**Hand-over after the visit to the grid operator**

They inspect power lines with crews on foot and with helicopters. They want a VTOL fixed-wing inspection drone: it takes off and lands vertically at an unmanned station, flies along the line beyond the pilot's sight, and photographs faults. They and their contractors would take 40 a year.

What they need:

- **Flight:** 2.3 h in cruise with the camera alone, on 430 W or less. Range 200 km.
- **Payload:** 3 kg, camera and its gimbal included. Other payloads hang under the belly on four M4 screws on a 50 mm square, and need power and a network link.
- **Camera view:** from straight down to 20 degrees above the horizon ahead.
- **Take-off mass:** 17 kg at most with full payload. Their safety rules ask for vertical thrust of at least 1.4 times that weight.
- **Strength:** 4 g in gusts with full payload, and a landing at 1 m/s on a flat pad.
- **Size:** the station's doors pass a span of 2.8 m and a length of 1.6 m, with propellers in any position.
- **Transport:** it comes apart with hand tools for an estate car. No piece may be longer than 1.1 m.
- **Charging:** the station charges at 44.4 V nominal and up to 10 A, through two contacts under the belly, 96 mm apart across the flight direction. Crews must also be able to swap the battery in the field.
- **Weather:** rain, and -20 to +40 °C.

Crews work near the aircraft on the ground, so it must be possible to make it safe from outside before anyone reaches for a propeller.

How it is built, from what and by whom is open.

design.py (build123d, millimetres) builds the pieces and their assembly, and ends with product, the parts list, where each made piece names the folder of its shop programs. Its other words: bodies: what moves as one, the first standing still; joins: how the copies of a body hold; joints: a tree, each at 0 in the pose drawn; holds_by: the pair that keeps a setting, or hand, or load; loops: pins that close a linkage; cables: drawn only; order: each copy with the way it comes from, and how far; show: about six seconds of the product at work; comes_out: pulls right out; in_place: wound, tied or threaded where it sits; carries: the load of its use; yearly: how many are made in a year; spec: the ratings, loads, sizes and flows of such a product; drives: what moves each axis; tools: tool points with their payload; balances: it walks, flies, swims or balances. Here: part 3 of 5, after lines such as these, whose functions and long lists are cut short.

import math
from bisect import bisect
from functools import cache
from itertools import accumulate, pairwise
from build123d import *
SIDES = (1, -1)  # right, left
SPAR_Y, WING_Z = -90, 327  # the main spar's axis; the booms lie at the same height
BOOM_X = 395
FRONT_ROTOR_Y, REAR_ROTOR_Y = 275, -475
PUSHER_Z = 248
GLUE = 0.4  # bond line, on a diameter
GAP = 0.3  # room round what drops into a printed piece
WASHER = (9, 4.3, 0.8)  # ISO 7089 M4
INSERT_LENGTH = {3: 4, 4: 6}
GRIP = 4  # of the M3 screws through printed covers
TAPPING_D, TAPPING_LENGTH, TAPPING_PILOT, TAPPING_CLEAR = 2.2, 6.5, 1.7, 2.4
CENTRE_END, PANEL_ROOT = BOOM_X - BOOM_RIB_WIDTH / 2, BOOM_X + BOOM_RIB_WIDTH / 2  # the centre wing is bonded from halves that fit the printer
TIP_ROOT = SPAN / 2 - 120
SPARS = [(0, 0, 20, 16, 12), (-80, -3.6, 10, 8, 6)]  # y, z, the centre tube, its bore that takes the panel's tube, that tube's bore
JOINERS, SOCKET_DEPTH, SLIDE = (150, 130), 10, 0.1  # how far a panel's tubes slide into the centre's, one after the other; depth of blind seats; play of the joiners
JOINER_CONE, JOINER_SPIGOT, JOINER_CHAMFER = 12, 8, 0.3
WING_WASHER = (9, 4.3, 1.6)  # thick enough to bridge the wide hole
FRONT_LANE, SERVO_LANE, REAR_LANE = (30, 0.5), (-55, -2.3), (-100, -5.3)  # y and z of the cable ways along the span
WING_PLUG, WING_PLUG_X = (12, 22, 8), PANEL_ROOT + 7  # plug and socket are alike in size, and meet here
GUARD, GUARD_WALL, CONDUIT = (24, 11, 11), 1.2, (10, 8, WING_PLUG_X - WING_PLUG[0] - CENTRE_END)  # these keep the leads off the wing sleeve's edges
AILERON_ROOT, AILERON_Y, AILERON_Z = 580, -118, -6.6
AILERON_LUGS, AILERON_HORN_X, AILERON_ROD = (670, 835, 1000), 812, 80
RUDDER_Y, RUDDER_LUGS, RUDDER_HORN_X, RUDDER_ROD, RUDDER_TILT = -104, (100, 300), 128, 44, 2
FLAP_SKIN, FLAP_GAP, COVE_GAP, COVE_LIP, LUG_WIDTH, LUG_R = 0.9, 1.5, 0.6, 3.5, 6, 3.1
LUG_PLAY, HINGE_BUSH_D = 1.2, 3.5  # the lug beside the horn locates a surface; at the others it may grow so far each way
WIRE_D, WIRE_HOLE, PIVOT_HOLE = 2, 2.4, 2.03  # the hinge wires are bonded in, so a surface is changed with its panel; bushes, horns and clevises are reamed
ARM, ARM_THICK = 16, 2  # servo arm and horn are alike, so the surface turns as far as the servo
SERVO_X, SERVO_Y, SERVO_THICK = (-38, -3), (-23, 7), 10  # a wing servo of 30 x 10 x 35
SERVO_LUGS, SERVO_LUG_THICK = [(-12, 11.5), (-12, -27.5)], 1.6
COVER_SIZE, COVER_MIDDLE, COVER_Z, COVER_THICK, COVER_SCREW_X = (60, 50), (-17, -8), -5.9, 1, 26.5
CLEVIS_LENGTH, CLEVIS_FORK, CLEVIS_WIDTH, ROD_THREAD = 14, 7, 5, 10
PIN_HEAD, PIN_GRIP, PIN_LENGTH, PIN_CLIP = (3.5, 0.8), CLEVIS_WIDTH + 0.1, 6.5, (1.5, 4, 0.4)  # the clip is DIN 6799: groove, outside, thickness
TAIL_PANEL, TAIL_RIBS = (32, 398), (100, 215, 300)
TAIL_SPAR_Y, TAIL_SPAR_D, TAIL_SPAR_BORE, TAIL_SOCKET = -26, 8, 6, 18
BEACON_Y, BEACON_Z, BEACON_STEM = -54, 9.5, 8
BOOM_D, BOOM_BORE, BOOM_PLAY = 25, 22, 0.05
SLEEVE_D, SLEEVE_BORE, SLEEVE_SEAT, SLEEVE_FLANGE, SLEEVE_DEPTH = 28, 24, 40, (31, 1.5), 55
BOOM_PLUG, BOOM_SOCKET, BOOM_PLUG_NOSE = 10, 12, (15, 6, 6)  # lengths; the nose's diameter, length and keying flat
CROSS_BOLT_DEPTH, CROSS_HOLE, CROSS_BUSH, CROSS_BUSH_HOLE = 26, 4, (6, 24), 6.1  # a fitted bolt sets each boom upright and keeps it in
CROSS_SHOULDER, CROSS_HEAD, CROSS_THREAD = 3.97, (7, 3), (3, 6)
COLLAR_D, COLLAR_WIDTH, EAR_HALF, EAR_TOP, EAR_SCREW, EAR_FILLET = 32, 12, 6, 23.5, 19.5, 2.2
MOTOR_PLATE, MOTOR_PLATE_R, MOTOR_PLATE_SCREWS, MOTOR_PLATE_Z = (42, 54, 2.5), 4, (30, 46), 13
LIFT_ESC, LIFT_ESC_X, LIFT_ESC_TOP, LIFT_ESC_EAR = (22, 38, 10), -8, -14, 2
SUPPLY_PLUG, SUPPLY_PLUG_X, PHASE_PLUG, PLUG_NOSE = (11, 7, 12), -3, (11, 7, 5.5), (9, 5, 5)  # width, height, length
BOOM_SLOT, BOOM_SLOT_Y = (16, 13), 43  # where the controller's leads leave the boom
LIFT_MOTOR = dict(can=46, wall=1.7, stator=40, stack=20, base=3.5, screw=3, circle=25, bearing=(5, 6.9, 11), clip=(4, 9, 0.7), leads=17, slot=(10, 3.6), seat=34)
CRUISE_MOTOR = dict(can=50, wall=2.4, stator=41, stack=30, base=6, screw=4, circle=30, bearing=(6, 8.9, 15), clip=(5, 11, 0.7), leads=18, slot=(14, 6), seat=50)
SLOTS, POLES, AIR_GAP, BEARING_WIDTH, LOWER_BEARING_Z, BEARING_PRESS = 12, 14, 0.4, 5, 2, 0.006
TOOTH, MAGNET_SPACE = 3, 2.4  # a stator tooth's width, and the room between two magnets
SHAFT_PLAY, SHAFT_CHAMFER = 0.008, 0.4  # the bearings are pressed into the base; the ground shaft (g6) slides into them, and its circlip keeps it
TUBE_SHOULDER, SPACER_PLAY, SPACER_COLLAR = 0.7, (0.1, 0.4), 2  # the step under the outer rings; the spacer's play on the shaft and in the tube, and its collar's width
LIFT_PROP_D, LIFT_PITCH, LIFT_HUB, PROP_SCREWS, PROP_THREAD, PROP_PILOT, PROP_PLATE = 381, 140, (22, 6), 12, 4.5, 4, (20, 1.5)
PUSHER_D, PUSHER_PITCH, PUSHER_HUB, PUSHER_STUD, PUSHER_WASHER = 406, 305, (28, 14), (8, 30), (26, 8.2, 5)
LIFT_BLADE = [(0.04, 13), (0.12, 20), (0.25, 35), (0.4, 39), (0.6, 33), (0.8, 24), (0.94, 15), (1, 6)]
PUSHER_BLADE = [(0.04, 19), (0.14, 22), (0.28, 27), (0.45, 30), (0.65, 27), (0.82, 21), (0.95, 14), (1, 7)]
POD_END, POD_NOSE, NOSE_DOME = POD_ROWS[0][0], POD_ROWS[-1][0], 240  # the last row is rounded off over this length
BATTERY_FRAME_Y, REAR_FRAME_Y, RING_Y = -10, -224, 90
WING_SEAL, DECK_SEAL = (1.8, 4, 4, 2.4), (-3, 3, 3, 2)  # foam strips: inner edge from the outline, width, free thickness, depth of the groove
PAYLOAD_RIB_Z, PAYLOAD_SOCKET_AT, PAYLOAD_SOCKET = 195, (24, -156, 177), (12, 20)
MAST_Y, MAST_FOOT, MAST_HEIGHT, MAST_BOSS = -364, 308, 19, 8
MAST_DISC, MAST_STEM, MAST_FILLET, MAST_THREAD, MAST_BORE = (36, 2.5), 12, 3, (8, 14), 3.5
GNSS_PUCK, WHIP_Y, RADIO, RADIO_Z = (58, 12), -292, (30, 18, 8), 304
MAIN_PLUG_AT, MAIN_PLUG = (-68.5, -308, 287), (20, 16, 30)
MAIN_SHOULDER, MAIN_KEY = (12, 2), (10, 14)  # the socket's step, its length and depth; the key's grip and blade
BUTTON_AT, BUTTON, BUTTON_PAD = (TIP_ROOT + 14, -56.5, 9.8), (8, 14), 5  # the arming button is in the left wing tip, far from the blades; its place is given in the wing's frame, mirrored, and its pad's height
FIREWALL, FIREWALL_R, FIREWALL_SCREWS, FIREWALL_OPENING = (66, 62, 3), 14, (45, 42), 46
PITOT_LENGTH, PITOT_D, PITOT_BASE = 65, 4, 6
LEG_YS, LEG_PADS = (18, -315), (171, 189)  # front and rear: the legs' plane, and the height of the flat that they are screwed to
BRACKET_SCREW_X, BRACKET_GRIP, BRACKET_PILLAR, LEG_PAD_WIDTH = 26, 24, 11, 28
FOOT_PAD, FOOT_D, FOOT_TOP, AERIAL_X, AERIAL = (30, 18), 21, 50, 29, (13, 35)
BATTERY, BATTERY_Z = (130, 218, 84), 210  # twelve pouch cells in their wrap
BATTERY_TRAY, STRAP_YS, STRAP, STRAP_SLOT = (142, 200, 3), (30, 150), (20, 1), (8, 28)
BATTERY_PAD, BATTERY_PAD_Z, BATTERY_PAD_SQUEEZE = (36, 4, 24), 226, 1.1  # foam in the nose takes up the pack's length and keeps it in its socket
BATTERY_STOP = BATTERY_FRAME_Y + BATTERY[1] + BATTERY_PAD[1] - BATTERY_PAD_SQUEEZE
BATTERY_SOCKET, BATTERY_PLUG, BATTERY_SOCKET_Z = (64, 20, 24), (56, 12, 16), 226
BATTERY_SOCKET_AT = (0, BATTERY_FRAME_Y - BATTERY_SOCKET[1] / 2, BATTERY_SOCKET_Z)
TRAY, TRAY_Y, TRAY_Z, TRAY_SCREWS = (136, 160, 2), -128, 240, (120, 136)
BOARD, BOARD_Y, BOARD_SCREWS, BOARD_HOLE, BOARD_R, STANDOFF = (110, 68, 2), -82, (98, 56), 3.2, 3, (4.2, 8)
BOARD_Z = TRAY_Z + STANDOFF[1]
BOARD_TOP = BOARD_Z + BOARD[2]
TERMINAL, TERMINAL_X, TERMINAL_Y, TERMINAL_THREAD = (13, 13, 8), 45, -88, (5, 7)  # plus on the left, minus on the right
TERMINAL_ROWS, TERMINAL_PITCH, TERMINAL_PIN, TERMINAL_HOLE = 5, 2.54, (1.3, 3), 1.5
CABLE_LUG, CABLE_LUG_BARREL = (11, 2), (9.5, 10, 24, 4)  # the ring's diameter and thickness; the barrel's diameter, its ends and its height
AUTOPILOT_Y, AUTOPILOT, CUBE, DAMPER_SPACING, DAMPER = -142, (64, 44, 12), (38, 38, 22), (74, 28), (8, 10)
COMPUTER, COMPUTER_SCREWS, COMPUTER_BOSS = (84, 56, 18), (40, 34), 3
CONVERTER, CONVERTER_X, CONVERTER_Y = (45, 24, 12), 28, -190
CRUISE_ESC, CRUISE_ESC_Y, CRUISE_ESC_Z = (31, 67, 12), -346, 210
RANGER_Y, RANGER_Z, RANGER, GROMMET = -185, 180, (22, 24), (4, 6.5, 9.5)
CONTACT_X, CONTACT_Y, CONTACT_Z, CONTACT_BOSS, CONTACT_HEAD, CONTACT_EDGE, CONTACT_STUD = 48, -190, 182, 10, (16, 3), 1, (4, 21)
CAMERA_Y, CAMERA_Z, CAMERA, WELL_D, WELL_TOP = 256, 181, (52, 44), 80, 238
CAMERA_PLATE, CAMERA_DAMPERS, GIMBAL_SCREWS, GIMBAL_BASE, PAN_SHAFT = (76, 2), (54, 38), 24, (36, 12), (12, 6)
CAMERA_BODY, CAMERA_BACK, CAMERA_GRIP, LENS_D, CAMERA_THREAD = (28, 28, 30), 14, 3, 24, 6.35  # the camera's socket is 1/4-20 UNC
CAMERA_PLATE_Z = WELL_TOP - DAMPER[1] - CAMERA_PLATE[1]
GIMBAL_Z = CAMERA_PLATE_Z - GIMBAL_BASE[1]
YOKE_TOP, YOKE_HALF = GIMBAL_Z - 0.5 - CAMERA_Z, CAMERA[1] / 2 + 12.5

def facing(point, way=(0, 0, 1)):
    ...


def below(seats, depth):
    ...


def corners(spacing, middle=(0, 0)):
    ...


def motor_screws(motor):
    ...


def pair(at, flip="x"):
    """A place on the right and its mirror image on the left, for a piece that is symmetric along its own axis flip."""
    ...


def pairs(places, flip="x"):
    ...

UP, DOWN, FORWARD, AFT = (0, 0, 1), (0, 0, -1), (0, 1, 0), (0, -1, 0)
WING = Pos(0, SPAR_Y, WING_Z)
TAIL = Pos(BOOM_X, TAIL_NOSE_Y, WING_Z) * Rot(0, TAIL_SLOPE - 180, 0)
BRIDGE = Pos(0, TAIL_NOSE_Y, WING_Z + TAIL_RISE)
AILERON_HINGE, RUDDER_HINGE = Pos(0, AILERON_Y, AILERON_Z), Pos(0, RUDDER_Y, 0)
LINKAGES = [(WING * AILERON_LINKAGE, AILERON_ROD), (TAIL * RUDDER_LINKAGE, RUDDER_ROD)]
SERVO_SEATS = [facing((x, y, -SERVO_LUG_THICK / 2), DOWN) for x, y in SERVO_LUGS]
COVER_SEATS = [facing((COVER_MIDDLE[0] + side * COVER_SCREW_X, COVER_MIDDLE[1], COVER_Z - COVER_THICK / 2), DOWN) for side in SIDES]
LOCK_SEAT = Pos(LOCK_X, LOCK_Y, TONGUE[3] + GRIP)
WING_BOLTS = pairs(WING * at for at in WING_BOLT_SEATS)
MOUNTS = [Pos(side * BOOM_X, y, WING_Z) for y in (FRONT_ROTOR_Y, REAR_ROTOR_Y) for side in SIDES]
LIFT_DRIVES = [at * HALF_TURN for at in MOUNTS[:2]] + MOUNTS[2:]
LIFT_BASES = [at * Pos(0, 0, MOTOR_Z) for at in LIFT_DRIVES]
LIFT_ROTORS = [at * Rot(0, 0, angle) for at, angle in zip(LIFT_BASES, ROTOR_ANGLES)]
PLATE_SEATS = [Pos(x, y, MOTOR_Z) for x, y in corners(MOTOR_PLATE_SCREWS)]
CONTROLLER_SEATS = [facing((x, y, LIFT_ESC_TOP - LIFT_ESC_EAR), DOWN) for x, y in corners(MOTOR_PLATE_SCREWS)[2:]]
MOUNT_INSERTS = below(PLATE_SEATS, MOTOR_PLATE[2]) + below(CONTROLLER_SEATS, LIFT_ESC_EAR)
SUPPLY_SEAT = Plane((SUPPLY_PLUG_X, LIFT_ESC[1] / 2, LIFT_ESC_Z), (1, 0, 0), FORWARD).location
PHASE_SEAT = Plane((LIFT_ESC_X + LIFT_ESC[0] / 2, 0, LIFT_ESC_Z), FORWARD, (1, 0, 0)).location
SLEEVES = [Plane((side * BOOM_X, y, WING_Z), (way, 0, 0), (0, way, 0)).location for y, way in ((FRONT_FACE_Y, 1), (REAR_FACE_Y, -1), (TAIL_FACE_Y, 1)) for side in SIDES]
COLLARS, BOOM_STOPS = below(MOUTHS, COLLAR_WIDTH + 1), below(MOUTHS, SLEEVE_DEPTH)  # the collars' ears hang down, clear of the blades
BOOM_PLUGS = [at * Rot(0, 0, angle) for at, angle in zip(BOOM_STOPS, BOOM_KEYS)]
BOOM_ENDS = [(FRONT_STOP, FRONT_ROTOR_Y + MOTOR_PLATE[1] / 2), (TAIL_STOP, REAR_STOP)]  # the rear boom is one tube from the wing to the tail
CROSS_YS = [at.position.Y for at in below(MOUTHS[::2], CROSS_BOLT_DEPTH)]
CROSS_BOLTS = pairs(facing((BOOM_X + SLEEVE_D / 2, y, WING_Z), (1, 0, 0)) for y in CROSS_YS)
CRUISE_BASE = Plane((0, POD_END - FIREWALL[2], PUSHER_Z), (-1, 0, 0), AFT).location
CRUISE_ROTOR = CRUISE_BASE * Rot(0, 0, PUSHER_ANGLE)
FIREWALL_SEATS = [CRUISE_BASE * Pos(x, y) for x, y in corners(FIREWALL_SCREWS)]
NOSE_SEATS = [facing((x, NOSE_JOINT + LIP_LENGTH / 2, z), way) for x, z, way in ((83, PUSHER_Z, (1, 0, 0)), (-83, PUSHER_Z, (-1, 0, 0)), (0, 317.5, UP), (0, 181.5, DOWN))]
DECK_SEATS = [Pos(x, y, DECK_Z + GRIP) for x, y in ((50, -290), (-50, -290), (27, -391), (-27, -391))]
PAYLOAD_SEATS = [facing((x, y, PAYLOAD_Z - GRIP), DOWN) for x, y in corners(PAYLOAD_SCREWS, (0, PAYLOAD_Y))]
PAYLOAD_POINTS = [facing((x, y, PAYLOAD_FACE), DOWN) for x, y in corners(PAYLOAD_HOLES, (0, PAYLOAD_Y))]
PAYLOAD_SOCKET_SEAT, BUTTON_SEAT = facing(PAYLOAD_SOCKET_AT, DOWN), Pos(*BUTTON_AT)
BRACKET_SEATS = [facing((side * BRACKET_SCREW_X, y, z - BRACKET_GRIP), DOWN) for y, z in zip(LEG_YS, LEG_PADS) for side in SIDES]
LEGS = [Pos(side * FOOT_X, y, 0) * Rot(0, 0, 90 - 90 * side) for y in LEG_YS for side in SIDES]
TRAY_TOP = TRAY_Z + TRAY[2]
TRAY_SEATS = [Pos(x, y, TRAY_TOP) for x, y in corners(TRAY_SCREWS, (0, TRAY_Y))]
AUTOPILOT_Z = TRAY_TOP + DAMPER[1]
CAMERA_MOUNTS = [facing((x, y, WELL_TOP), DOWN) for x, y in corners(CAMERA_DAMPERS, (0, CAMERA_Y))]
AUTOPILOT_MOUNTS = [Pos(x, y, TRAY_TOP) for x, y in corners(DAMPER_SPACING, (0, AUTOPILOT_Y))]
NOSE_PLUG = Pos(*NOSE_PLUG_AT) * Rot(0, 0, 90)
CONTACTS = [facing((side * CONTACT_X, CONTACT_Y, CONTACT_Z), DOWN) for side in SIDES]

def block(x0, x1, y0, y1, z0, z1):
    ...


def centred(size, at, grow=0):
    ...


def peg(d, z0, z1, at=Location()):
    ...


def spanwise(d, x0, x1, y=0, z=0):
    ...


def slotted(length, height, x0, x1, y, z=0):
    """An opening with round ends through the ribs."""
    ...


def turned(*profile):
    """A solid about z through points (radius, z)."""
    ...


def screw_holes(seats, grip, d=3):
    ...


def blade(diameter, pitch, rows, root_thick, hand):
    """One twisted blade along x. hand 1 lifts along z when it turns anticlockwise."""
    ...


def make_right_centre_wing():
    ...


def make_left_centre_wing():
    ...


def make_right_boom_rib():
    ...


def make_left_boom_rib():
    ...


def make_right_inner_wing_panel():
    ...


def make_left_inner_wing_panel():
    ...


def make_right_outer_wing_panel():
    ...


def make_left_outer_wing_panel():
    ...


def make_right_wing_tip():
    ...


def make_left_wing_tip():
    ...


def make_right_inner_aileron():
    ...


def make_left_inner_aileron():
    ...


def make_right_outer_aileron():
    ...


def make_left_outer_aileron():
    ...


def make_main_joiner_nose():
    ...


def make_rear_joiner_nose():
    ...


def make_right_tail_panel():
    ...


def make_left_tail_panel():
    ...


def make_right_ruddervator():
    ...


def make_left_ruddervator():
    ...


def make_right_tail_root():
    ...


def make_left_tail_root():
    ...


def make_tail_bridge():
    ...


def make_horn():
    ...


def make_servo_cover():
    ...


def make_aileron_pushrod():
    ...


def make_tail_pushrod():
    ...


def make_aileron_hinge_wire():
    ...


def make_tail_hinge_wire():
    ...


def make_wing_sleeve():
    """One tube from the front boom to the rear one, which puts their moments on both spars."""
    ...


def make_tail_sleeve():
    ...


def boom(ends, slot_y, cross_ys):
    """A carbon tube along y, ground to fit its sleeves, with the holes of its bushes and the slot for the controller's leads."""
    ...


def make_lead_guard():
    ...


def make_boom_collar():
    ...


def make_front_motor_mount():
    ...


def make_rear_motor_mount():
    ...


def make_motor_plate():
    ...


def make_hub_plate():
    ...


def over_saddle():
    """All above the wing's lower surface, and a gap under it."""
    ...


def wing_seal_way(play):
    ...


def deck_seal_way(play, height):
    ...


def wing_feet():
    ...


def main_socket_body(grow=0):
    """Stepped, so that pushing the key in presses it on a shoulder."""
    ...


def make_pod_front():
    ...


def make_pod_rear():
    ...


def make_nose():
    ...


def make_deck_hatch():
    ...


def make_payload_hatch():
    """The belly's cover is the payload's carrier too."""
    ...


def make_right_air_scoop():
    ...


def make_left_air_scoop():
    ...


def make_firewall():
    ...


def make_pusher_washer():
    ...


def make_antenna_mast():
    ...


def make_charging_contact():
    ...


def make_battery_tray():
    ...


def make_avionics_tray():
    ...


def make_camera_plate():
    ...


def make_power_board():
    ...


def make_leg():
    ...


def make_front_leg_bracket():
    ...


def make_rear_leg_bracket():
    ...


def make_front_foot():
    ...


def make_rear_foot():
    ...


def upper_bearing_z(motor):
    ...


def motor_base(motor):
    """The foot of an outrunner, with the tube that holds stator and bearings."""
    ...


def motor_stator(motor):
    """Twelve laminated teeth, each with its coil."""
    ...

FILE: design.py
def motor_bell(motor):
    """The rotor: a spoked bell with its magnets, on a shaft with a circlip groove."""
    r, (bore, ring, _), groove, z, seat = motor["can"] / 2, motor["bearing"], motor["clip"][0] / 2, motor["base"] + 3, motor["seat"]
    top, clip, magnets = z + motor["stack"] + 3, LOWER_BEARING_Z - motor["clip"][2] - 0.05, motor["stator"] / 2 + AIR_GAP
    shaft, end, c, wall = (bore - SHAFT_PLAY) / 2, clip - 1.6, SHAFT_CHAMFER, motor["wall"]
    with BuildPart() as p:
        with BuildSketch(Plane.XY.offset(z)):
            Circle(r - wall / 2)
            Circle(magnets, mode=Mode.SUBTRACT)
            with PolarLocations(magnets, POLES):
                Rectangle(8, MAGNET_SPACE, mode=Mode.SUBTRACT)
        extrude(amount=motor["stack"])
        add(turned((0, end), (shaft - c, end), (shaft, end + c), (shaft, clip), (groove, clip), (groove, LOWER_BEARING_Z), (shaft, LOWER_BEARING_Z), (shaft, top - 2.5), (ring / 2, top - 2.5), (ring / 2, top),
                   (r - wall, top), (r - wall, z - 1.5), (r, z - 1.5), (r, top + 1.5), (r - 1.5, top + 3), (r / 2 + 1, top + 3.5), (r / 2, seat), (0, seat)))
        with BuildSketch(Plane.XY.offset(top - 0.5)), PolarLocations(0.74 * r, 6):
            SlotOverall(r / 2, r / 4, rotation=90)
        extrude(amount=5, mode=Mode.SUBTRACT)
    return p.part


def make_lift_bell():
    with BuildPart() as p:
        add([motor_bell(LIFT_MOTOR), peg(PROP_PILOT, LIFT_MOTOR["seat"] - 1, LIFT_MOTOR["seat"] + 5)])
        with Locations((0, 0, LIFT_MOTOR["seat"])), GridLocations(PROP_SCREWS, 0, 2, 1):
            Hole(1.5, PROP_THREAD + 1)
    return p.part


def make_cruise_bell():
    with BuildPart() as p:
        add([motor_bell(CRUISE_MOTOR), peg(PUSHER_STUD[0], CRUISE_MOTOR["seat"] - 1, CRUISE_MOTOR["seat"] + PUSHER_STUD[1])])
    return p.part


def tube(d, bore, length):
    with BuildPart() as p:
        with BuildSketch():
            Circle(d / 2)
            Circle(bore / 2, mode=Mode.SUBTRACT)
        extrude(amount=length)
    return p.part


def bearing_rings(motor):
    bore, ring, d = motor["bearing"]
    return tube(d, ring + 0.35, BEARING_WIDTH), tube(ring, bore, BEARING_WIDTH)


def bearing_spacer(motor):
    """A sleeve between the inner rings. Its collar keeps it in line until the shaft is in."""
    (bore, ring, d), z0, z1, c = motor["bearing"], LOWER_BEARING_Z + BEARING_WIDTH, upper_bearing_z(motor), SHAFT_CHAMFER
    r, collar, low = (bore + SPACER_PLAY[0]) / 2, (d - SPACER_PLAY[1]) / 2 - TUBE_SHOULDER, z1 - 2 * SPACER_COLLAR
    return turned((r, z0), (ring / 2, z0), (ring / 2, low - 1), (collar, low), (collar, low + SPACER_COLLAR), (ring / 2, low + SPACER_COLLAR), (ring / 2, z1), (r + c, z1), (r, z1 - c))


def circlip(groove, d, thick):
    with BuildPart() as p:
        add(tube(d, groove, thick))
        add(block(0, d, -0.42 * groove, 0.42 * groove, 0, thick), mode=Mode.SUBTRACT)
    return p.part


def joiner(spar, length):
    """A panel's tube, chamfered where it enters the centre's."""
    r, bore, c = (spar[3] - SLIDE) / 2, spar[4] / 2, JOINER_CHAMFER
    return turned((bore, 0), (r - c, 0), (r, 3 * c), (r, length), (bore, length))


def propeller(diameter, pitch, rows, hub, bore, hand, holes=0):
    one = blade(diameter, pitch, rows, 0.75 * hub[1], hand)
    with BuildPart() as p:
        add([one, Rot(0, 0, 180) * one])
        Cylinder(hub[0] / 2, hub[1])
        Hole(bore / 2)
        if holes:
            with GridLocations(holes, 0, 2, 1):
                Hole(1.6)
    return p.part


def make_servo_case():
    with BuildPart() as p:
        add(block(*SERVO_X, *SERVO_Y, -SERVO_THICK / 2, SERVO_THICK / 2))
        chamfer(p.edges().filter_by(Axis.X), 0.8)
        with BuildSketch(), Locations((SERVO_LUGS[0][0], sum(SERVO_Y) / 2)):
            SlotOverall(45, 6, rotation=90)
        extrude(amount=SERVO_LUG_THICK / 2, both=True)
        with Locations(*SERVO_LUGS):
            Hole(TAPPING_CLEAR / 2)
        add(spanwise(5.05, SERVO_X[1] - 5, SERVO_X[1]), mode=Mode.SUBTRACT)
    return p.part


def make_servo_arm():
    with BuildPart() as p:
        with BuildSketch(Plane.YZ):
            Circle(4)
            Polygon((-3.8, 0), (-2.5, -ARM), (2.5, -ARM), (3.8, 0), align=None)
            with Locations((0, -ARM)):
                Circle(2.5)
                Circle(PIVOT_HOLE / 2, mode=Mode.SUBTRACT)
        extrude(amount=ARM_THICK / 2, both=True)
        add([spanwise(7.5, SERVO_X[1] + 0.1, 0), spanwise(5, SERVO_X[1] - 4.9, 0)])
    return p.part


def make_clevis():
    with BuildPart() as p:
        with BuildSketch(Plane.YZ), Locations((-CLEVIS_FORK / 2, 0)):
            SlotOverall(CLEVIS_FORK + 4.4, 4.4)
        extrude(amount=CLEVIS_WIDTH / 2, both=True)
        add(peg(4, CLEVIS_FORK, CLEVIS_LENGTH, facing((0, 0, 0), AFT)))
        add([block(-1.1, 1.1, 0.8 - CLEVIS_FORK, 3, -3, 3), spanwise(PIVOT_HOLE, -3, 3), peg(WIRE_D, CLEVIS_FORK - 1, CLEVIS_LENGTH, facing((0, 0, 0), AFT))], mode=Mode.SUBTRACT)
    return p.part


def make_clevis_pin():
    (head, height), r, (groove, _, thick) = PIN_HEAD, WIRE_D / 2, PIN_CLIP
    end = PIN_GRIP + thick + 0.05
    return turned((0, -PIN_LENGTH), (r - 0.2, -PIN_LENGTH), (r, 0.3 - PIN_LENGTH), (r, -end), (groove / 2, -end), (groove / 2, -PIN_GRIP), (r, -PIN_GRIP), (r, 0), (head / 2, 0), (head / 2, height), (0, height))


def make_gimbal_base():
    d, height = GIMBAL_BASE
    with BuildPart() as p:
        add(peg(d, 0, height))
        add(peg(PAN_SHAFT[0] + 0.05, 0, PAN_SHAFT[1] - 0.5), mode=Mode.SUBTRACT)
        with Locations((0, 0, height)), GridLocations(GIMBAL_SCREWS, 0, 2, 1):
            Hole(1.5, 6)
    return p.part


def make_gimbal_yoke():
    top, half = YOKE_TOP, CAMERA[1] / 2 + 0.5
    with BuildPart() as p:
        with BuildSketch(Plane.YZ):
            Circle(14)
            Polygon((-10, 0), (10, 0), (10, top), (-10, top), align=None)
        extrude(amount=YOKE_HALF, both=True)
        add(peg(PAN_SHAFT[0], top - 1, top + PAN_SHAFT[1]))
        add(block(-half, half, -20, 20, -20, top - 5), mode=Mode.SUBTRACT)
        add(spanwise(8.05, -half - 6, half + 6), mode=Mode.SUBTRACT)
        add([block(PAN_SHAFT[0] / 2 + 1, YOKE_HALF, -1.2, 1.2, top - 3, top), block(YOKE_HALF - 5, YOKE_HALF, -1.2, 1.2, 0, top)], mode=Mode.SUBTRACT)  # for the lead between the slip rings
    return p.part


CAMERA_SEAT = facing((0, -CAMERA_BACK - CAMERA_GRIP, 0), AFT)


def make_gimbal_head():
    d, width = CAMERA
    with BuildPart() as p:
        add(spanwise(d, -width / 2, width / 2))
        fillet(p.edges().filter_by(GeomType.CIRCLE), 8)
        add(spanwise(8, -width / 2 - 6, width / 2 + 6))
        add(centred((CAMERA_BODY[0] + GLUE, d, CAMERA_BODY[1] + GLUE), (0, d / 2 - CAMERA_BACK, 0)), mode=Mode.SUBTRACT)
        add([*screw_holes([CAMERA_SEAT], CAMERA_GRIP, CAMERA_THREAD), spanwise(3, 0, width)], mode=Mode.SUBTRACT)
    return p.part


def make_camera():
    lens = CAMERA[0] / 2 + CAMERA_BACK - 1
    with BuildPart() as p:
        add([case(CAMERA_BODY), peg(LENS_D, 1, lens)])
        add([peg(LENS_D - 5, lens - 2, lens), peg(CAMERA_THREAD, 0, 8)], mode=Mode.SUBTRACT)
    return p.part


# ---- Bought: electrics
def case(size, radius=2):
    with BuildPart() as p:
        with BuildSketch():
            RectangleRounded(*size[:2], radius)
        extrude(amount=size[2])
    return p.part


def finned(size, z):
    """A controller's case with cooling grooves at the height z."""
    with BuildPart() as p:
        add(case(size))
        with Locations((0, 0, z)), GridLocations(3.5, 0, int(size[0] / 4), 1):
            Box(1.8, size[1], 4, mode=Mode.SUBTRACT)
    return p.part

def make_lift_controller():
    with BuildPart() as p:
        add(Pos(LIFT_ESC_X, 0, LIFT_ESC_TOP - LIFT_ESC[2]) * finned(LIFT_ESC, -0.5))
        with BuildSketch(Plane.XY.offset(LIFT_ESC_TOP)), Locations((-MOTOR_PLATE_SCREWS[0] / 2, 0)):
            SlotCenterToCenter(MOTOR_PLATE_SCREWS[1], 7, rotation=90)
        extrude(amount=-LIFT_ESC_EAR)
        add([peg(3.2, -LIFT_ESC_EAR, 0, at) for at in CONTROLLER_SEATS], mode=Mode.SUBTRACT)
        add([at * centred(PLUG_NOSE, (0, 0, -PLUG_NOSE[2] / 2), GAP / 2) for at in (SUPPLY_SEAT, PHASE_SEAT)], mode=Mode.SUBTRACT)
    return p.part


def controller_plug(size):
    with BuildPart() as p:
        add([case(size, 1), centred(PLUG_NOSE, (0, 0, -PLUG_NOSE[2] / 2))])
    return p.part


def make_autopilot():
    with BuildPart() as p:
        add([case((DAMPER_SPACING[0] + 9, DAMPER_SPACING[1] + 9, 2), 4), case(AUTOPILOT), Pos(0, 0, AUTOPILOT[2]) * case(CUBE)])
        with Locations(*corners(DAMPER_SPACING)):
            Hole(1.6)
    return p.part


def make_computer():
    with BuildPart() as p:
        add(Pos(0, 0, -COMPUTER[2] - COMPUTER_BOSS) * finned(COMPUTER, 0))
        add([peg(7, -COMPUTER_BOSS - 1, 0, Pos(x, y)) for x, y in corners(COMPUTER_SCREWS)])
        with Locations(*corners(COMPUTER_SCREWS)):
            Hole(1.5, 6)
    return p.part


def make_battery():
    with BuildPart() as p:
        Box(*BATTERY, align=(Align.CENTER, Align.MIN, Align.MIN))
        fillet(p.edges().filter_by(Axis.Y).group_by(Axis.Z)[-1], 6)
        add(centred(BATTERY_PLUG, (0, -BATTERY_PLUG[1] / 2, BATTERY_SOCKET_Z - BATTERY_Z)))
    return p.part


def make_battery_socket():
    with BuildPart() as p:
        Box(*BATTERY_SOCKET)
        add(centred(BATTERY_PLUG, (0, (BATTERY_SOCKET[1] - BATTERY_PLUG[1]) / 2, 0), GAP), mode=Mode.SUBTRACT)
    return p.part


def make_battery_strap():
    width, height = BATTERY[0], BATTERY[2] + BATTERY_TRAY[2]
    with BuildPart() as p:
        with BuildSketch(Plane.XZ) as s:
            Rectangle(width, height, align=(Align.CENTER, Align.MIN))
            fillet(s.vertices().group_by(Axis.Y)[-1], 6)
            hole = s.sketch
            offset(amount=STRAP[1])
            add(hole, mode=Mode.SUBTRACT)
        extrude(amount=STRAP[0] / 2, both=True)
    return p.part


def make_gnss_receiver():
    with BuildPart() as p:
        add(peg(GNSS_PUCK[0], 0, GNSS_PUCK[1]))
        fillet(p.edges().sort_by(Axis.Z)[-1], 5)
        chamfer(p.edges().sort_by(Axis.Z)[0], 3)
    return p.part


def make_radio():
    with BuildPart() as p:
        add([Pos(0, -5, -RADIO[2]) * case(RADIO), turned((0, -1), (2.5, -1), (2.5, 14), (1.2, 17), (1.2, 50), (0, 50))])
    return p.part


def make_wing_socket():
    with BuildPart() as p:
        add(centred(WING_PLUG, (-WING_PLUG[0] / 2, 0, 0)))
        add(slotted(18.2, 5.2, -6.5, 1, 0), mode=Mode.SUBTRACT)
    return p.part


def make_wing_plug():
    with BuildPart() as p:
        add([centred(WING_PLUG, (WING_PLUG[0] / 2, 0, 0)), slotted(18, 5, -6, 1, 0)])
    return p.part


def main_key_blade(grow=0):
    return centred((MAIN_KEY[1], MAIN_PLUG[1] - 4, MAIN_PLUG[2] - 8), ((MAIN_KEY[1] - MAIN_PLUG[0]) / 2, 0, 0), grow)


def make_main_socket():
    with BuildPart() as p:
        add(main_socket_body())
        add(main_key_blade(0.05), mode=Mode.SUBTRACT)
    return p.part


def make_main_key():
    face, grip = -MAIN_PLUG[0] / 2, MAIN_KEY[0]
    with BuildPart() as p:
        add(centred((grip, *MAIN_PLUG[1:]), (face - grip / 2, 0, 0)))
        add([centred((4, 3, MAIN_PLUG[2]), (face - grip + 4, side * MAIN_PLUG[1] / 2, 0)) for side in SIDES], mode=Mode.SUBTRACT)  # for finger and thumb
        add(main_key_blade())
    return p.part


def boom_plug_nose(grow=0):
    d, length, flat = BOOM_PLUG_NOSE
    return peg(d + 2 * grow, -length - grow, 1) - block(-d, d, flat + grow, d, -d, d)


def make_boom_plug():
    with BuildPart() as p:
        add([peg(BOOM_BORE - GLUE / 2, 0, BOOM_PLUG), boom_plug_nose()])
    return p.part


def make_boom_socket():
    with BuildPart() as p:
        add(peg(SLEEVE_BORE - GLUE / 2, -BOOM_SOCKET, 0))
        add(boom_plug_nose(0.15), mode=Mode.SUBTRACT)
    return p.part


def make_ring_terminal():
    with BuildPart() as p:
        add([peg(8, 0, 0.8), block(-1.5, 1.5, 0, 7, 0, 0.8), peg(4.2, 6, 14, facing((0, 0, 2), FORWARD))])
        Hole(2.15)
    return p.part


def make_battery_terminal():
    with BuildPart() as p:
        add(case(TERMINAL, 0.5))
        with BuildSketch(), GridLocations(TERMINAL_PITCH, TERMINAL_PITCH, TERMINAL_ROWS, TERMINAL_ROWS):
            Circle(TERMINAL_PIN[0] / 2)
        extrude(amount=-TERMINAL_PIN[1])
        with Locations((0, 0, TERMINAL[2])):
            Hole(TERMINAL_THREAD[0] / 2, TERMINAL_THREAD[1] + 0.5)
    return p.part


def make_cable_lug():
    (ring_d, thick), (d, start, end, z) = CABLE_LUG, CABLE_LUG_BARREL
    with BuildPart() as p:
        add([peg(ring_d, 0, thick), block(-3.5, 3.5, 0, -start - 2, 0, thick), peg(d, start, end, facing((0, 0, z), AFT))])
        Hole(TERMINAL_THREAD[0] / 2 + 0.15)
    return p.part


def panel_part(d, length):
    """A sealed socket or button: a round body behind a bezel."""
    r = d / 2
    return turned((0, -length), (r, -length), (r, 0), (r + 1.5, 0), (r + 1.5, 0.8), (r + 0.5, 1.5), (r - 0.5, 1.5), (r - 0.5, 2.2), (0, 2.2))


def make_wing_seal():
    return wing_seal_way(0) - Pos(0, 0, WING_SEAL[2] - WING_SEAL[3]) * over_saddle()


def make_damper():
    d, height = DAMPER
    with BuildPart() as p:
        add(turned((0, -4), (1.5, -4), (1.5, 0), (d / 2, 0), (d / 2, 1.5), (d / 2 - 0.7, height / 2), (d / 2, height - 1.5), (d / 2, height), (1.5, height), (1.5, height - 5), (0, height - 5)))
    return p.part


def make_grommet():
    bore, groove, rim = (d / 2 for d in GROMMET)
    with BuildPart() as p:
        add(turned((bore, -1.5), (rim - 0.7, -1.5), (rim, 0), (groove, 0), (groove, TRAY[2]), (rim, TRAY[2]), (rim - 0.7, TRAY[2] + 1.5), (bore, TRAY[2] + 1.5)))
    return p.part


def capped(d, height, z0=0):
    """A round body with a domed top."""
    with BuildPart() as p:
        add(peg(d, z0, height))
        fillet(p.edges().sort_by(Axis.Z)[-1], 0.4 * d)
    return p.part


# ---- Bought: fasteners
def socket_screw(d, length, button=False):
    head, height, key = ((1.9 * d, 0.55 * d, 0.65 * d) if button else ({3: 5.5, 4: 7}[d], d, {3: 2.5, 4: 3}[d]))
    crown = [(head / 2, 0.1 * d), (0.42 * head, 0.33 * d), (0.25 * head, height)] if button else [(head / 2, 0.9 * height), (0.45 * head, height)]
    with BuildPart() as p:
        add(turned((0, -length), (0.38 * d, -length), (d / 2, 0.12 * d - length), (d / 2, 0), (head / 2, 0), *crown, (0, height)))
        with BuildSketch(Plane.XY.offset(height)):
            RegularPolygon(key / 2, 6, major_radius=False)
        extrude(amount=-0.55 * height, mode=Mode.SUBTRACT)
    return p.part


def make_cross_bolt():
    (head, height), r, (d, length) = CROSS_HEAD, CROSS_SHOULDER / 2, CROSS_THREAD
    end = -SLEEVE_D - length
    with BuildPart() as p:
        add(turned((0, end), (0.38 * d, end), (d / 2, end + 0.12 * d), (d / 2, -SLEEVE_D), (r - 0.3, -SLEEVE_D), (r, 0.5 - SLEEVE_D), (r, 0), (head / 2, 0), (head / 2, height - 0.3), (head / 2 - 0.3, height), (0, height)))
        with BuildSketch(Plane.XY.offset(height)):
            RegularPolygon(1.25, 6, major_radius=False)
        extrude(amount=-2, mode=Mode.SUBTRACT)
    return p.part


def make_tapping_screw():
    r = TAPPING_D / 2
    with BuildPart() as p:
        add(turned((0, -TAPPING_LENGTH), (0.2, -TAPPING_LENGTH), (r, 1.8 - TAPPING_LENGTH), (r, 0), (2.1, 0), (2.1, 1.1), (1.4, 1.8), (0, 1.8)))
        add([centred(size, (0, 0, 1.8)) for size in ((2.2, 0.5, 2), (0.5, 2.2, 2))], mode=Mode.SUBTRACT)
    return p.part


def nut(d, flats, height, collar=0):
    with BuildPart() as p:
        with BuildSketch():
            RegularPolygon(flats / 2, 6, major_radius=False)
        extrude(amount=height)
        if collar:
            add(peg(flats - 1, height, height + collar))
        Hole(d / 2)
    return p.part


# ---- Places of the small parts
def at_linkages(places, flip="x", hinge=False):
    """Places given in a linkage's frame, for the right and left aileron and the right and left ruddervator. With hinge they count from the hinge line."""
    return [pair(frame * Pos(0, -rod * hinge, 0) * at, flip)[side] for frame, rod in LINKAGES for side in (0, 1) for at in places]


def on_each(frames, places):
    return [frame * at for frame in frames for at in places]


def spots(points, z, way=UP):
    return [facing((x, y, z), way) for x, y in points]


def along_x(x, y=0, z=0):
    return Pos(x, y, z) * Rot(0, 90, 0)


def in_motor(motor):
    return [Pos(0, 0, LOWER_BEARING_Z), Pos(0, 0, upper_bearing_z(motor))]


PROP_TOP = LIFT_MOTOR["seat"] + LIFT_HUB[1]
PUSHER_BACK = CRUISE_MOTOR["seat"] + PUSHER_HUB[1]
PLATE_SCREWS, CONTROLLER_SCREWS = on_each(LIFT_DRIVES, PLATE_SEATS), on_each(LIFT_DRIVES, CONTROLLER_SEATS)
LIFT_MOTOR_SCREWS = on_each(LIFT_DRIVES, spots(motor_screws(LIFT_MOTOR), MOTOR_PLATE_Z, DOWN))
CROSS_NUTS = [at * facing((0, 0, -SLEEVE_D), DOWN) for at in CROSS_BOLTS]
CLEVIS_PINS = [at for hinge in (False, True) for at in at_linkages([facing((CLEVIS_WIDTH / 2, 0, -ARM), (1, 0, 0))], hinge=hinge)]
HINGE_BUSHES = [*pairs(WING * AILERON_HINGE * along_x(x - LUG_WIDTH / 2) for x in AILERON_LUGS), *pairs(TAIL * RUDDER_HINGE * along_x(x - LUG_WIDTH / 2) for x in RUDDER_LUGS)]
JOINER_ENDS = [pair(WING * along_x(PANEL_ROOT - length, y, z)) for (y, z, *_), length in zip(SPARS, JOINERS)]
TERMINALS = [Pos(side * TERMINAL_X, TERMINAL_Y, BOARD_TOP) for side in (-1, 1)]
TERMINAL_SEATS = [at * Pos(0, 0, TERMINAL[2] + CABLE_LUG[1]) for at in TERMINALS]
PROPELLER_SCREWS = on_each(LIFT_ROTORS, spots([(side * PROP_SCREWS / 2, 0) for side in SIDES], PROP_TOP + PROP_PLATE[1]))
COLLAR_SCREWS = on_each(COLLARS, [along_x(EAR_HALF, EAR_SCREW, COLLAR_WIDTH / 2)])
CRUISE_MOTOR_SCREWS = on_each([CRUISE_BASE], spots(motor_screws(CRUISE_MOTOR), -FIREWALL[2], DOWN))
LOCK_SCREWS = pair(WING * LOCK_SEAT)
SERVO_SCREWS, COVER_SCREWS = at_linkages(SERVO_SEATS), at_linkages(COVER_SEATS)
STANDOFFS = spots(corners(BOARD_SCREWS, (0, BOARD_Y)), TRAY_Z)
BOARD_SEATS = spots(corners(BOARD_SCREWS, (0, BOARD_Y)), BOARD_TOP)
COMPUTER_SEATS = spots(corners(COMPUTER_SCREWS, (0, AUTOPILOT_Y)), TRAY_TOP)
DAMPER_SEATS = [at * Pos(0, 0, DAMPER[1] + 2) for at in AUTOPILOT_MOUNTS + CAMERA_MOUNTS]
GIMBAL_SEATS = spots([(side * GIMBAL_SCREWS / 2, CAMERA_Y) for side in SIDES], CAMERA_PLATE_Z + CAMERA_PLATE[1])
CONTACT_NUTS = [Pos(side * CONTACT_X, CONTACT_Y, CONTACT_Z + CONTACT_BOSS) for side in SIDES]
CONTACT_STACK = list(accumulate((WASHER[2], 3.2, 0.8)))  # washer, nut and ring terminal, under the lock nut
AERIALS = [at * Pos(AERIAL_X, 0, FOOT_TOP - 8) for at in LEGS[2:]]
M3_INSERTS = {"Pod front-1": below(NOSE_SEATS, GRIP) + below(TRAY_SEATS[::2], TRAY[2]),
              "Pod rear-1": below(DECK_SEATS, GRIP) + below(FIREWALL_SEATS, FIREWALL[2]) + below(TRAY_SEATS[1::2], TRAY[2]),
              "Nose-1": CAMERA_MOUNTS,
              "Right boom rib-1": below(LOCK_SCREWS[:1], GRIP), "Left boom rib-1": below(LOCK_SCREWS[1:], GRIP),
              **{mount: on_each([at], MOUNT_INSERTS) for mount, at in zip(("Front motor mount-1", "Front motor mount-2", "Rear motor mount-1", "Rear motor mount-2"), LIFT_DRIVES)}}
M4_INSERTS = {"Pod front-1": wing_feet()[:2] + below(BRACKET_SEATS[:2], BRACKET_GRIP) + below(PAYLOAD_SEATS, GRIP),
              "Pod rear-1": wing_feet()[2:] + below(BRACKET_SEATS[2:], BRACKET_GRIP),
              "Payload hatch-1": PAYLOAD_POINTS}
INSERTS = [(f"Insert M{d}-{n + 1}", host, at) for d, table in ((3, M3_INSERTS), (4, M4_INSERTS)) for n, (host, at) in enumerate((host, at) for host, places in table.items() for at in places)]
PANEL_SPARS = [TIP_ROOT + SOCKET_DEPTH - PANEL_ROOT + length for length in JOINERS]
TAIL_SPAR = TAIL_PANEL[1] - TAIL_PANEL[0] + 2 * TAIL_SOCKET

if __name__ == "__main__":
    m3x6, m3x8, m3x12 = (socket_screw(3, length, button=True) for length in (6, 8, 12))
    m3x12_cap, m4x8, m4x16, m4x30 = socket_screw(3, 12), socket_screw(4, 8), socket_screw(4, 16), socket_screw(4, 30)
    m4x10, m5x8 = socket_screw(4, 10, button=True), socket_screw(5, 8, button=True)
    tapping, inserts = make_tapping_screw(), {d: turned((d / 2, 0), (d / 2 + 0.5, 0), (d / 2 + 0.5, -length), (d / 2, -length)) for d, length in INSERT_LENGTH.items()}
    spars = [(tube(*spar[2:4], 2 * PANEL_ROOT), joiner(spar, length)) for spar, length in zip(SPARS, PANEL_SPARS)]
    main_nose, rear_nose, hinge_bush = make_main_joiner_nose(), make_rear_joiner_nose(), tube(HINGE_BUSH_D, PIVOT_HOLE, LUG_WIDTH)
    booms = [boom(BOOM_ENDS[0], FRONT_ROTOR_Y - BOOM_SLOT_Y, CROSS_YS[:1]), boom(BOOM_ENDS[1], REAR_ROTOR_Y + BOOM_SLOT_Y, CROSS_YS[1:])]
    cross_bolt, cross_bush, m3_lock_nut = make_cross_bolt(), tube(CROSS_BUSH[0], CROSS_HOLE, CROSS_BUSH[1]), nut(3, 5.5, 2.4, 1.6)
    supply_plug, phase_plug, battery_terminal, cable_lug = controller_plug(SUPPLY_PLUG), controller_plug(PHASE_PLUG), make_battery_terminal(), make_cable_lug()
    boom_plug, boom_socket, guard, conduit, terminal = make_boom_plug(), make_boom_socket(), make_lead_guard(), tube(*CONDUIT), make_ring_terminal()
    tail_spar, wing_sleeve, tail_sleeve, collar = tube(TAIL_SPAR_D, TAIL_SPAR_BORE, TAIL_SPAR), make_wing_sleeve(), make_tail_sleeve(), make_boom_collar()
    front_mount, rear_mount, motor_plate, controller = make_front_motor_mount(), make_rear_motor_mount(), make_motor_plate(), make_lift_controller()
    lift_base, lift_stator, lift_bell, lift_clip, lift_rings = motor_base(LIFT_MOTOR), motor_stator(LIFT_MOTOR), make_lift_bell(), circlip(*LIFT_MOTOR["clip"]), bearing_rings(LIFT_MOTOR)
    props = {hand: propeller(LIFT_PROP_D, LIFT_PITCH, LIFT_BLADE, LIFT_HUB, PROP_PILOT + 0.1, hand, PROP_SCREWS) for hand in SIDES}
    prop_plate, lift_spacer, cruise_rings = make_hub_plate(), bearing_spacer(LIFT_MOTOR), bearing_rings(CRUISE_MOTOR)
    pusher = propeller(PUSHER_D, PUSHER_PITCH, PUSHER_BLADE, PUSHER_HUB, PUSHER_STUD[0] + 0.1, -1)
    servo, arm, horn, cover, clevis, pin, pin_clip = make_servo_case(), make_servo_arm(), make_horn(), make_servo_cover(), make_clevis(), make_clevis_pin(), circlip(*PIN_CLIP)
    aileron_rod, tail_rod, aileron_wire, tail_wire = make_aileron_pushrod(), make_tail_pushrod(), make_aileron_hinge_wire(), make_tail_hinge_wire()
    rods = at_linkages([facing((0, -CLEVIS_FORK - 0.5, -ARM), AFT)])
    socket, plug, leg, front_foot, rear_foot = make_wing_socket(), make_wing_plug(), make_leg(), make_front_foot(), make_rear_foot()
    pad, aerial = turned((0, 0), (FOOT_PAD[0] / 2, 0), (0.42 * FOOT_PAD[0], -FOOT_PAD[1]), (0, -FOOT_PAD[1])), capped(AERIAL[0], AERIAL[1] + 8)
    strap, damper, standoff, contact, converter = make_battery_strap(), make_damper(), tube(STANDOFF[0], 3, STANDOFF[1]), make_charging_contact(), case(CONVERTER)
    washer, wing_washer, m4_nut, m4_lock_nut, m2_nut = tube(*WASHER), tube(*WING_WASHER), nut(4, 7, 3.2), nut(4, 7, 3.2, 1.8), nut(2, 4, 1.6)
    clinch_nut = turned((1.5, -0.9), (STANDOFF[0] / 2, -0.9), (STANDOFF[0] / 2, 0), (3.15, 0), (3.15, 1.5), (1.5, 1.5))
    pitot = turned((0, -16), (PITOT_BASE / 2, -16), (PITOT_BASE / 2, 6), (PITOT_D / 2, 10), (PITOT_D / 2, PITOT_LENGTH - 3), (0.6, PITOT_LENGTH), (0.6, PITOT_LENGTH - 8), (0, PITOT_LENGTH - 8))
    ranger = turned((0, -1), (8, -1), (8, -2), (RANGER[0] / 2 + 2, -2), (RANGER[0] / 2 + 2, 0), (RANGER[0] / 2, 0), (RANGER[0] / 2, RANGER[1]), (0, RANGER[1]))
    beacon = turned((0, -12), (BEACON_STEM / 2, -12), (BEACON_STEM / 2, 0), (5.5, 0), (5.5, 8), (4.5, 11), (2.5, 13), (0, 13.5))
    assembly = Compound(children=[
        Location() * make_pod_front(),  # Pod front-1
        Location() * make_pod_rear(),  # Pod rear-1
        Location() * make_nose(),  # Nose-1
        Location() * make_deck_hatch(),  # Deck hatch-1
        Location() * make_payload_hatch(),  # Payload hatch-1
        Location() * make_right_air_scoop(),  # Right air scoop-1
        Location() * make_left_air_scoop(),  # Left air scoop-1
        *[at * inserts[3] for places in M3_INSERTS.values() for at in places],  # Insert M3
        *[at * inserts[4] for places in M4_INSERTS.values() for at in places],  # Insert M4
        *[at * m3x8 for at in NOSE_SEATS],  # Nose screw, nylon patch
        *[at * m3x8 for at in DECK_SEATS],  # Hatch screw, nylon patch
        *[at * m4x10 for at in PAYLOAD_SEATS],  # Payload screw, nylon patch
        Location() * make_wing_seal(),  # Wing seal-1
        Location() * deck_seal_way(0, DECK_SEAL[2]),  # Deck seal-1
        PAYLOAD_SOCKET_SEAT * panel_part(*PAYLOAD_SOCKET),  # Payload socket-1
        pair(WING * BUTTON_SEAT)[1] * panel_part(*BUTTON),  # Arming button-1
        Pos(0, LEG_YS[0], LEG_PADS[0]) * make_front_leg_bracket(),  # Front leg bracket-1
        Pos(0, LEG_YS[1], LEG_PADS[1]) * make_rear_leg_bracket(),  # Rear leg bracket-1
        *[at * m4x30 for at in BRACKET_SEATS],  # Bracket screw, thread lock
        *[at * leg for at in LEGS],  # Leg
        *[at * front_foot for at in LEGS[:2]],  # Front foot
        *[at * rear_foot for at in LEGS[2:]],  # Rear foot
        *[at * Pos(0, 0, FOOT_PAD[1]) * pad for at in LEGS],  # Foot pad
        *[at * aerial for at in AERIALS],  # Modem aerial
        Pos(0, BATTERY_FRAME_Y + BATTERY_TRAY[1] / 2, BATTERY_Z - BATTERY_TRAY[2]) * make_battery_tray(),  # Battery tray-1
        Pos(0, BATTERY_FRAME_Y, BATTERY_Z) * make_battery(),  # Battery-1
        Pos(*BATTERY_SOCKET_AT) * make_battery_socket(),  # Battery socket-1
        Pos(0, BATTERY_STOP - BATTERY_PAD[1] / 2, BATTERY_PAD_Z) * centred(BATTERY_PAD, (0, 0, 0)),  # Battery pad-1
        NOSE_PLUG * socket,  # Nose socket-1
        NOSE_PLUG * plug,  # Nose plug-1
        *[Pos(0, y, BATTERY_Z - BATTERY_TRAY[2]) * strap for y in STRAP_YS],  # Battery strap
        Pos(0, TRAY_Y, TRAY_Z) * make_avionics_tray(),  # Avionics tray-1
        *[at * m3x6 for at in TRAY_SEATS],  # Tray screw, thread lock
        Pos(0, RANGER_Y, TRAY_Z) * make_grommet(),  # Grommet-1
        *[at * standoff for at in STANDOFFS],  # Standoff
        *[at * clinch_nut for at in spots(corners(DAMPER_SPACING, (0, AUTOPILOT_Y)), TRAY_Z, DOWN)],  # Clinch nut
        Pos(0, BOARD_Y, BOARD_Z) * make_power_board(),  # Power board-1
        *[at * m3x6 for at in BOARD_SEATS],  # Board screw, thread lock
        *[at * battery_terminal for at in TERMINALS],  # Battery terminal
        *[at * cable_lug for at in below(TERMINAL_SEATS, CABLE_LUG[1])],  # Cable lug
        *[at * m5x8 for at in TERMINAL_SEATS],  # Terminal screw, nylon patch
        Pos(0, AUTOPILOT_Y, TRAY_Z) * make_computer(),  # Mission computer-1
        *[at * m3x6 for at in COMPUTER_SEATS],  # Computer screw, thread lock
        *[at * damper for at in AUTOPILOT_MOUNTS],  # Gel damper
        *[at * damper for at in CAMERA_MOUNTS],  # Rubber damper
        *[at * m3x6 for at in DAMPER_SEATS],  # Damper screw, thread lock
        Pos(0, AUTOPILOT_Y, AUTOPILOT_Z) * make_autopilot(),  # Flight controller-1
        Pos(CONVERTER_X, CONVERTER_Y, TRAY_TOP) * converter,  # Servo converter-1
        Pos(-CONVERTER_X, CONVERTER_Y, TRAY_TOP) * converter,  # Avionics converter-1
        Pos(0, CRUISE_ESC_Y, CRUISE_ESC_Z) * finned(CRUISE_ESC, CRUISE_ESC[2]),  # Cruise motor controller-1
        Pos(*MAIN_PLUG_AT) * make_main_socket(),  # Main socket-1
        Pos(*MAIN_PLUG_AT) * make_main_key(),  # Main plug-1
        Pos(0, RANGER_Y, RANGER_Z) * ranger,  # Rangefinder-1
        *[at * contact for at in CONTACTS],  # Charging contact
        *[at * washer for at in CONTACT_NUTS],  # Contact washer
        *[at * Pos(0, 0, CONTACT_STACK[0]) * m4_nut for at in CONTACT_NUTS],  # Contact nut
        *[at * Pos(0, 0, CONTACT_STACK[1]) * terminal for at in CONTACT_NUTS],  # Ring terminal
        *[at * Pos(0, 0, CONTACT_STACK[2]) * m4_lock_nut for at in CONTACT_NUTS],  # Terminal lock nut
        Pos(0, MAST_Y, MAST_FOOT) * make_antenna_mast(),  # Antenna mast-1
        facing((0, MAST_Y, MAST_FOOT - MAST_BOSS), DOWN) * nut(MAST_THREAD[0], 13, 4),  # Mast nut, thread lock-1
        Pos(0, MAST_Y, MAST_FOOT + MAST_HEIGHT) * make_gnss_receiver(),  # GNSS receiver-1
        Pos(0, WHIP_Y, RADIO_Z) * make_radio(),  # Backup radio-1
        facing((0, POD_NOSE, PUSHER_Z), FORWARD) * pitot,  # Pitot probe-1
        Pos(0, CAMERA_Y, CAMERA_PLATE_Z) * make_camera_plate(),  # Camera plate-1
        *[at * m3x6 for at in GIMBAL_SEATS],  # Gimbal screw, thread lock
        Pos(0, CAMERA_Y, GIMBAL_Z) * make_gimbal_base(),  # Gimbal base-1
        Pos(0, CAMERA_Y, CAMERA_Z) * make_gimbal_yoke(),  # Gimbal yoke-1
        Pos(0, CAMERA_Y, CAMERA_Z) * make_gimbal_head(),  # Gimbal head-1
        facing((0, CAMERA_Y - CAMERA_BACK, CAMERA_Z), FORWARD) * make_camera(),  # Camera-1
        Pos(0, CAMERA_Y, CAMERA_Z) * CAMERA_SEAT * socket_screw(CAMERA_THREAD, 9.5, button=True),  # Camera screw, thread lock-1
        CRUISE_BASE * make_firewall(),  # Firewall-1
        *[at * m3x8 for at in FIREWALL_SEATS],  # Firewall screw, thread lock
        *[at * m4x8 for at in CRUISE_MOTOR_SCREWS],  # Cruise motor screw, thread lock
        CRUISE_BASE * motor_base(CRUISE_MOTOR),  # Cruise motor base-1
        CRUISE_BASE * motor_stator(CRUISE_MOTOR),  # Cruise motor stator-1
        CRUISE_ROTOR * make_cruise_bell(),  # Cruise motor bell-1
        *[CRUISE_BASE * at * cruise_rings[0] for at in in_motor(CRUISE_MOTOR)],  # Cruise bearing outer ring
        *[CRUISE_BASE * at * cruise_rings[1] for at in in_motor(CRUISE_MOTOR)],  # Cruise bearing inner ring
        CRUISE_BASE * bearing_spacer(CRUISE_MOTOR),  # Cruise motor spacer-1
        CRUISE_BASE * Pos(0, 0, LOWER_BEARING_Z - CRUISE_MOTOR["clip"][2]) * circlip(*CRUISE_MOTOR["clip"]),  # Cruise motor circlip-1
        CRUISE_ROTOR * Pos(0, 0, PUSHER_BACK - PUSHER_HUB[1] / 2) * Rot(180, 0, 0) * pusher,  # Pusher propeller-1
        CRUISE_ROTOR * Pos(0, 0, PUSHER_BACK) * make_pusher_washer(),  # Pusher washer-1

        CRUISE_ROTOR * Pos(0, 0, PUSHER_BACK + PUSHER_WASHER[2]) * nut(PUSHER_STUD[0], 13, 6.8, 2.4),  # Pusher nut-1
        WING * make_right_centre_wing(),  # Right centre wing-1
        WING * make_left_centre_wing(),  # Left centre wing-1
        WING * make_right_boom_rib(),  # Right boom rib-1
        WING * make_left_boom_rib(),  # Left boom rib-1
        WING * make_right_inner_wing_panel(),  # Right inner wing panel-1
        WING * make_left_inner_wing_panel(),  # Left inner wing panel-1
        WING * make_right_outer_wing_panel(),  # Right outer wing panel-1
        WING * make_left_outer_wing_panel(),  # Left outer wing panel-1
        WING * make_right_wing_tip(),  # Right wing tip-1
        WING * make_left_wing_tip(),  # Left wing tip-1
        WING * AILERON_HINGE * make_right_inner_aileron(),  # Right inner aileron-1
        WING * AILERON_HINGE * make_left_inner_aileron(),  # Left inner aileron-1
        WING * AILERON_HINGE * make_right_outer_aileron(),  # Right outer aileron-1
        WING * AILERON_HINGE * make_left_outer_aileron(),  # Left outer aileron-1
        WING * along_x(-PANEL_ROOT, *SPARS[0][:2]) * spars[0][0],  # Centre main spar-1
        WING * along_x(-PANEL_ROOT, *SPARS[1][:2]) * spars[1][0],  # Centre rear spar-1
        *[at * spars[0][1] for at in JOINER_ENDS[0]],  # Panel main spar
        *[at * spars[1][1] for at in JOINER_ENDS[1]],  # Panel rear spar
        *[at * main_nose for at in JOINER_ENDS[0]],  # Main joiner nose
        *[at * rear_nose for at in JOINER_ENDS[1]],  # Rear joiner nose
        *[at * hinge_bush for at in HINGE_BUSHES],  # Hinge bush
        *[at * aileron_wire for at in pair(WING * AILERON_HINGE * along_x(AILERON_ROOT - SOCKET_DEPTH))],  # Aileron hinge wire
        *[at * socket for at in pair(WING * Pos(WING_PLUG_X, *SERVO_LANE), "z")],  # Wing socket
        *[at * plug for at in pair(WING * Pos(WING_PLUG_X, *SERVO_LANE), "z")],  # Wing plug
        *[at * m3x8 for at in LOCK_SCREWS],  # Panel lock screw, nylon patch
        *[at * wing_washer for at in WING_BOLTS],  # Wing washer
        *[at * m4x16 for at in below(WING_BOLTS, -WING_WASHER[2])],  # Wing bolt, nylon patch
        *[WING * Pos(side * BOOM_X, 0, 0) * wing_sleeve for side in SIDES],  # Wing sleeve
        *[at * guard for at in pairs((WING * Pos(CENTRE_END, *lane) for lane in (FRONT_LANE, REAR_LANE)), "z")],  # Lead guard
        *[at * conduit for at in pair(WING * along_x(CENTRE_END, *SERVO_LANE))],  # Servo lead conduit
        *[at * tail_sleeve for at in SLEEVES[4:]],  # Tail sleeve
        *[at * boom_socket for at in BOOM_PLUGS],  # Boom socket
        *[at * boom_plug for at in BOOM_PLUGS],  # Boom plug
        *[at * collar for at in COLLARS],  # Boom collar
        *[at * m3x12_cap for at in COLLAR_SCREWS],  # Collar screw, nylon patch
        *[Pos(side * BOOM_X, 0, WING_Z) * booms[0] for side in SIDES],  # Front boom
        *[Pos(side * BOOM_X, 0, WING_Z) * booms[1] for side in SIDES],  # Rear boom
        *[at * cross_bush for at in below(CROSS_BOLTS, (SLEEVE_D + CROSS_BUSH[1]) / 2)],  # Boom bush
        *[at * cross_bolt for at in CROSS_BOLTS],  # Boom bolt
        *[at * m3_lock_nut for at in CROSS_NUTS],  # Boom lock nut
        *[at * front_mount for at in MOUNTS[:2]],  # Front motor mount
        *[at * rear_mount for at in MOUNTS[2:]],  # Rear motor mount
        *[at * Pos(0, 0, MOTOR_PLATE_Z) * motor_plate for at in LIFT_DRIVES],  # Motor plate
        *[at * m3x8 for at in PLATE_SCREWS],  # Plate screw, thread lock
        *[at * m3x6 for at in LIFT_MOTOR_SCREWS],  # Lift motor screw, thread lock
        *[at * controller for at in LIFT_DRIVES],  # Lift motor controller
        *[at * SUPPLY_SEAT * supply_plug for at in LIFT_DRIVES],  # Supply plug
        *[at * PHASE_SEAT * phase_plug for at in LIFT_DRIVES],  # Phase plug
        *[at * m3x6 for at in CONTROLLER_SCREWS],  # Controller screw, thread lock
        *[at * lift_base for at in LIFT_BASES],  # Lift motor base
        *[at * lift_stator for at in LIFT_BASES],  # Lift motor stator
        *[at * lift_bell for at in LIFT_ROTORS],  # Lift motor bell
        *[at * lift_rings[0] for at in on_each(LIFT_BASES, in_motor(LIFT_MOTOR))],  # Lift bearing outer ring
        *[at * lift_rings[1] for at in on_each(LIFT_BASES, in_motor(LIFT_MOTOR))],  # Lift bearing inner ring
        *[at * lift_spacer for at in LIFT_BASES],  # Lift motor spacer
        *[at * Pos(0, 0, LOWER_BEARING_Z - LIFT_MOTOR["clip"][2]) * lift_clip for at in LIFT_BASES],  # Lift motor circlip
        *[at * Pos(0, 0, PROP_TOP - LIFT_HUB[1] / 2) * props[1] for at in LIFT_ROTORS[::3]],  # Anticlockwise propeller
        *[at * Pos(0, 0, PROP_TOP - LIFT_HUB[1] / 2) * props[-1] for at in LIFT_ROTORS[1:3]],  # Clockwise propeller
        *[at * Pos(0, 0, PROP_TOP) * prop_plate for at in LIFT_ROTORS],  # Hub plate
        *[at * m3x12 for at in PROPELLER_SCREWS],  # Hub screw, thread lock
        TAIL * make_right_tail_root(),  # Right tail root-1
        pair(TAIL, "z")[1] * make_left_tail_root(),  # Left tail root-1
        TAIL * make_right_tail_panel(),  # Right tail panel-1
        pair(TAIL, "z")[1] * make_left_tail_panel(),  # Left tail panel-1
        TAIL * RUDDER_HINGE * make_right_ruddervator(),  # Right ruddervator-1
        pair(TAIL * RUDDER_HINGE, "z")[1] * make_left_ruddervator(),  # Left ruddervator-1
        BRIDGE * make_tail_bridge(),  # Tail bridge-1
        BRIDGE * Pos(0, BEACON_Y, BEACON_Z) * beacon,  # Beacon-1
        *[at * tail_spar for at in pair(TAIL * along_x(TAIL_PANEL[0] - TAIL_SOCKET, TAIL_SPAR_Y))],  # Tail spar
        *[at * tail_wire for at in pair(TAIL * RUDDER_HINGE * along_x(TAIL_PANEL[0] - SOCKET_DEPTH))],  # Tail hinge wire
        *[at * servo for at in at_linkages([Location()], "z")],  # Servo
        *[at * arm for at in at_linkages([Location()], "y")],  # Servo arm
        *[at * tapping for at in SERVO_SCREWS],  # Servo screw
        *[at * cover for at in at_linkages([Pos(*COVER_MIDDLE, COVER_Z)], "z")],  # Servo cover
        *[at * tapping for at in COVER_SCREWS],  # Cover screw
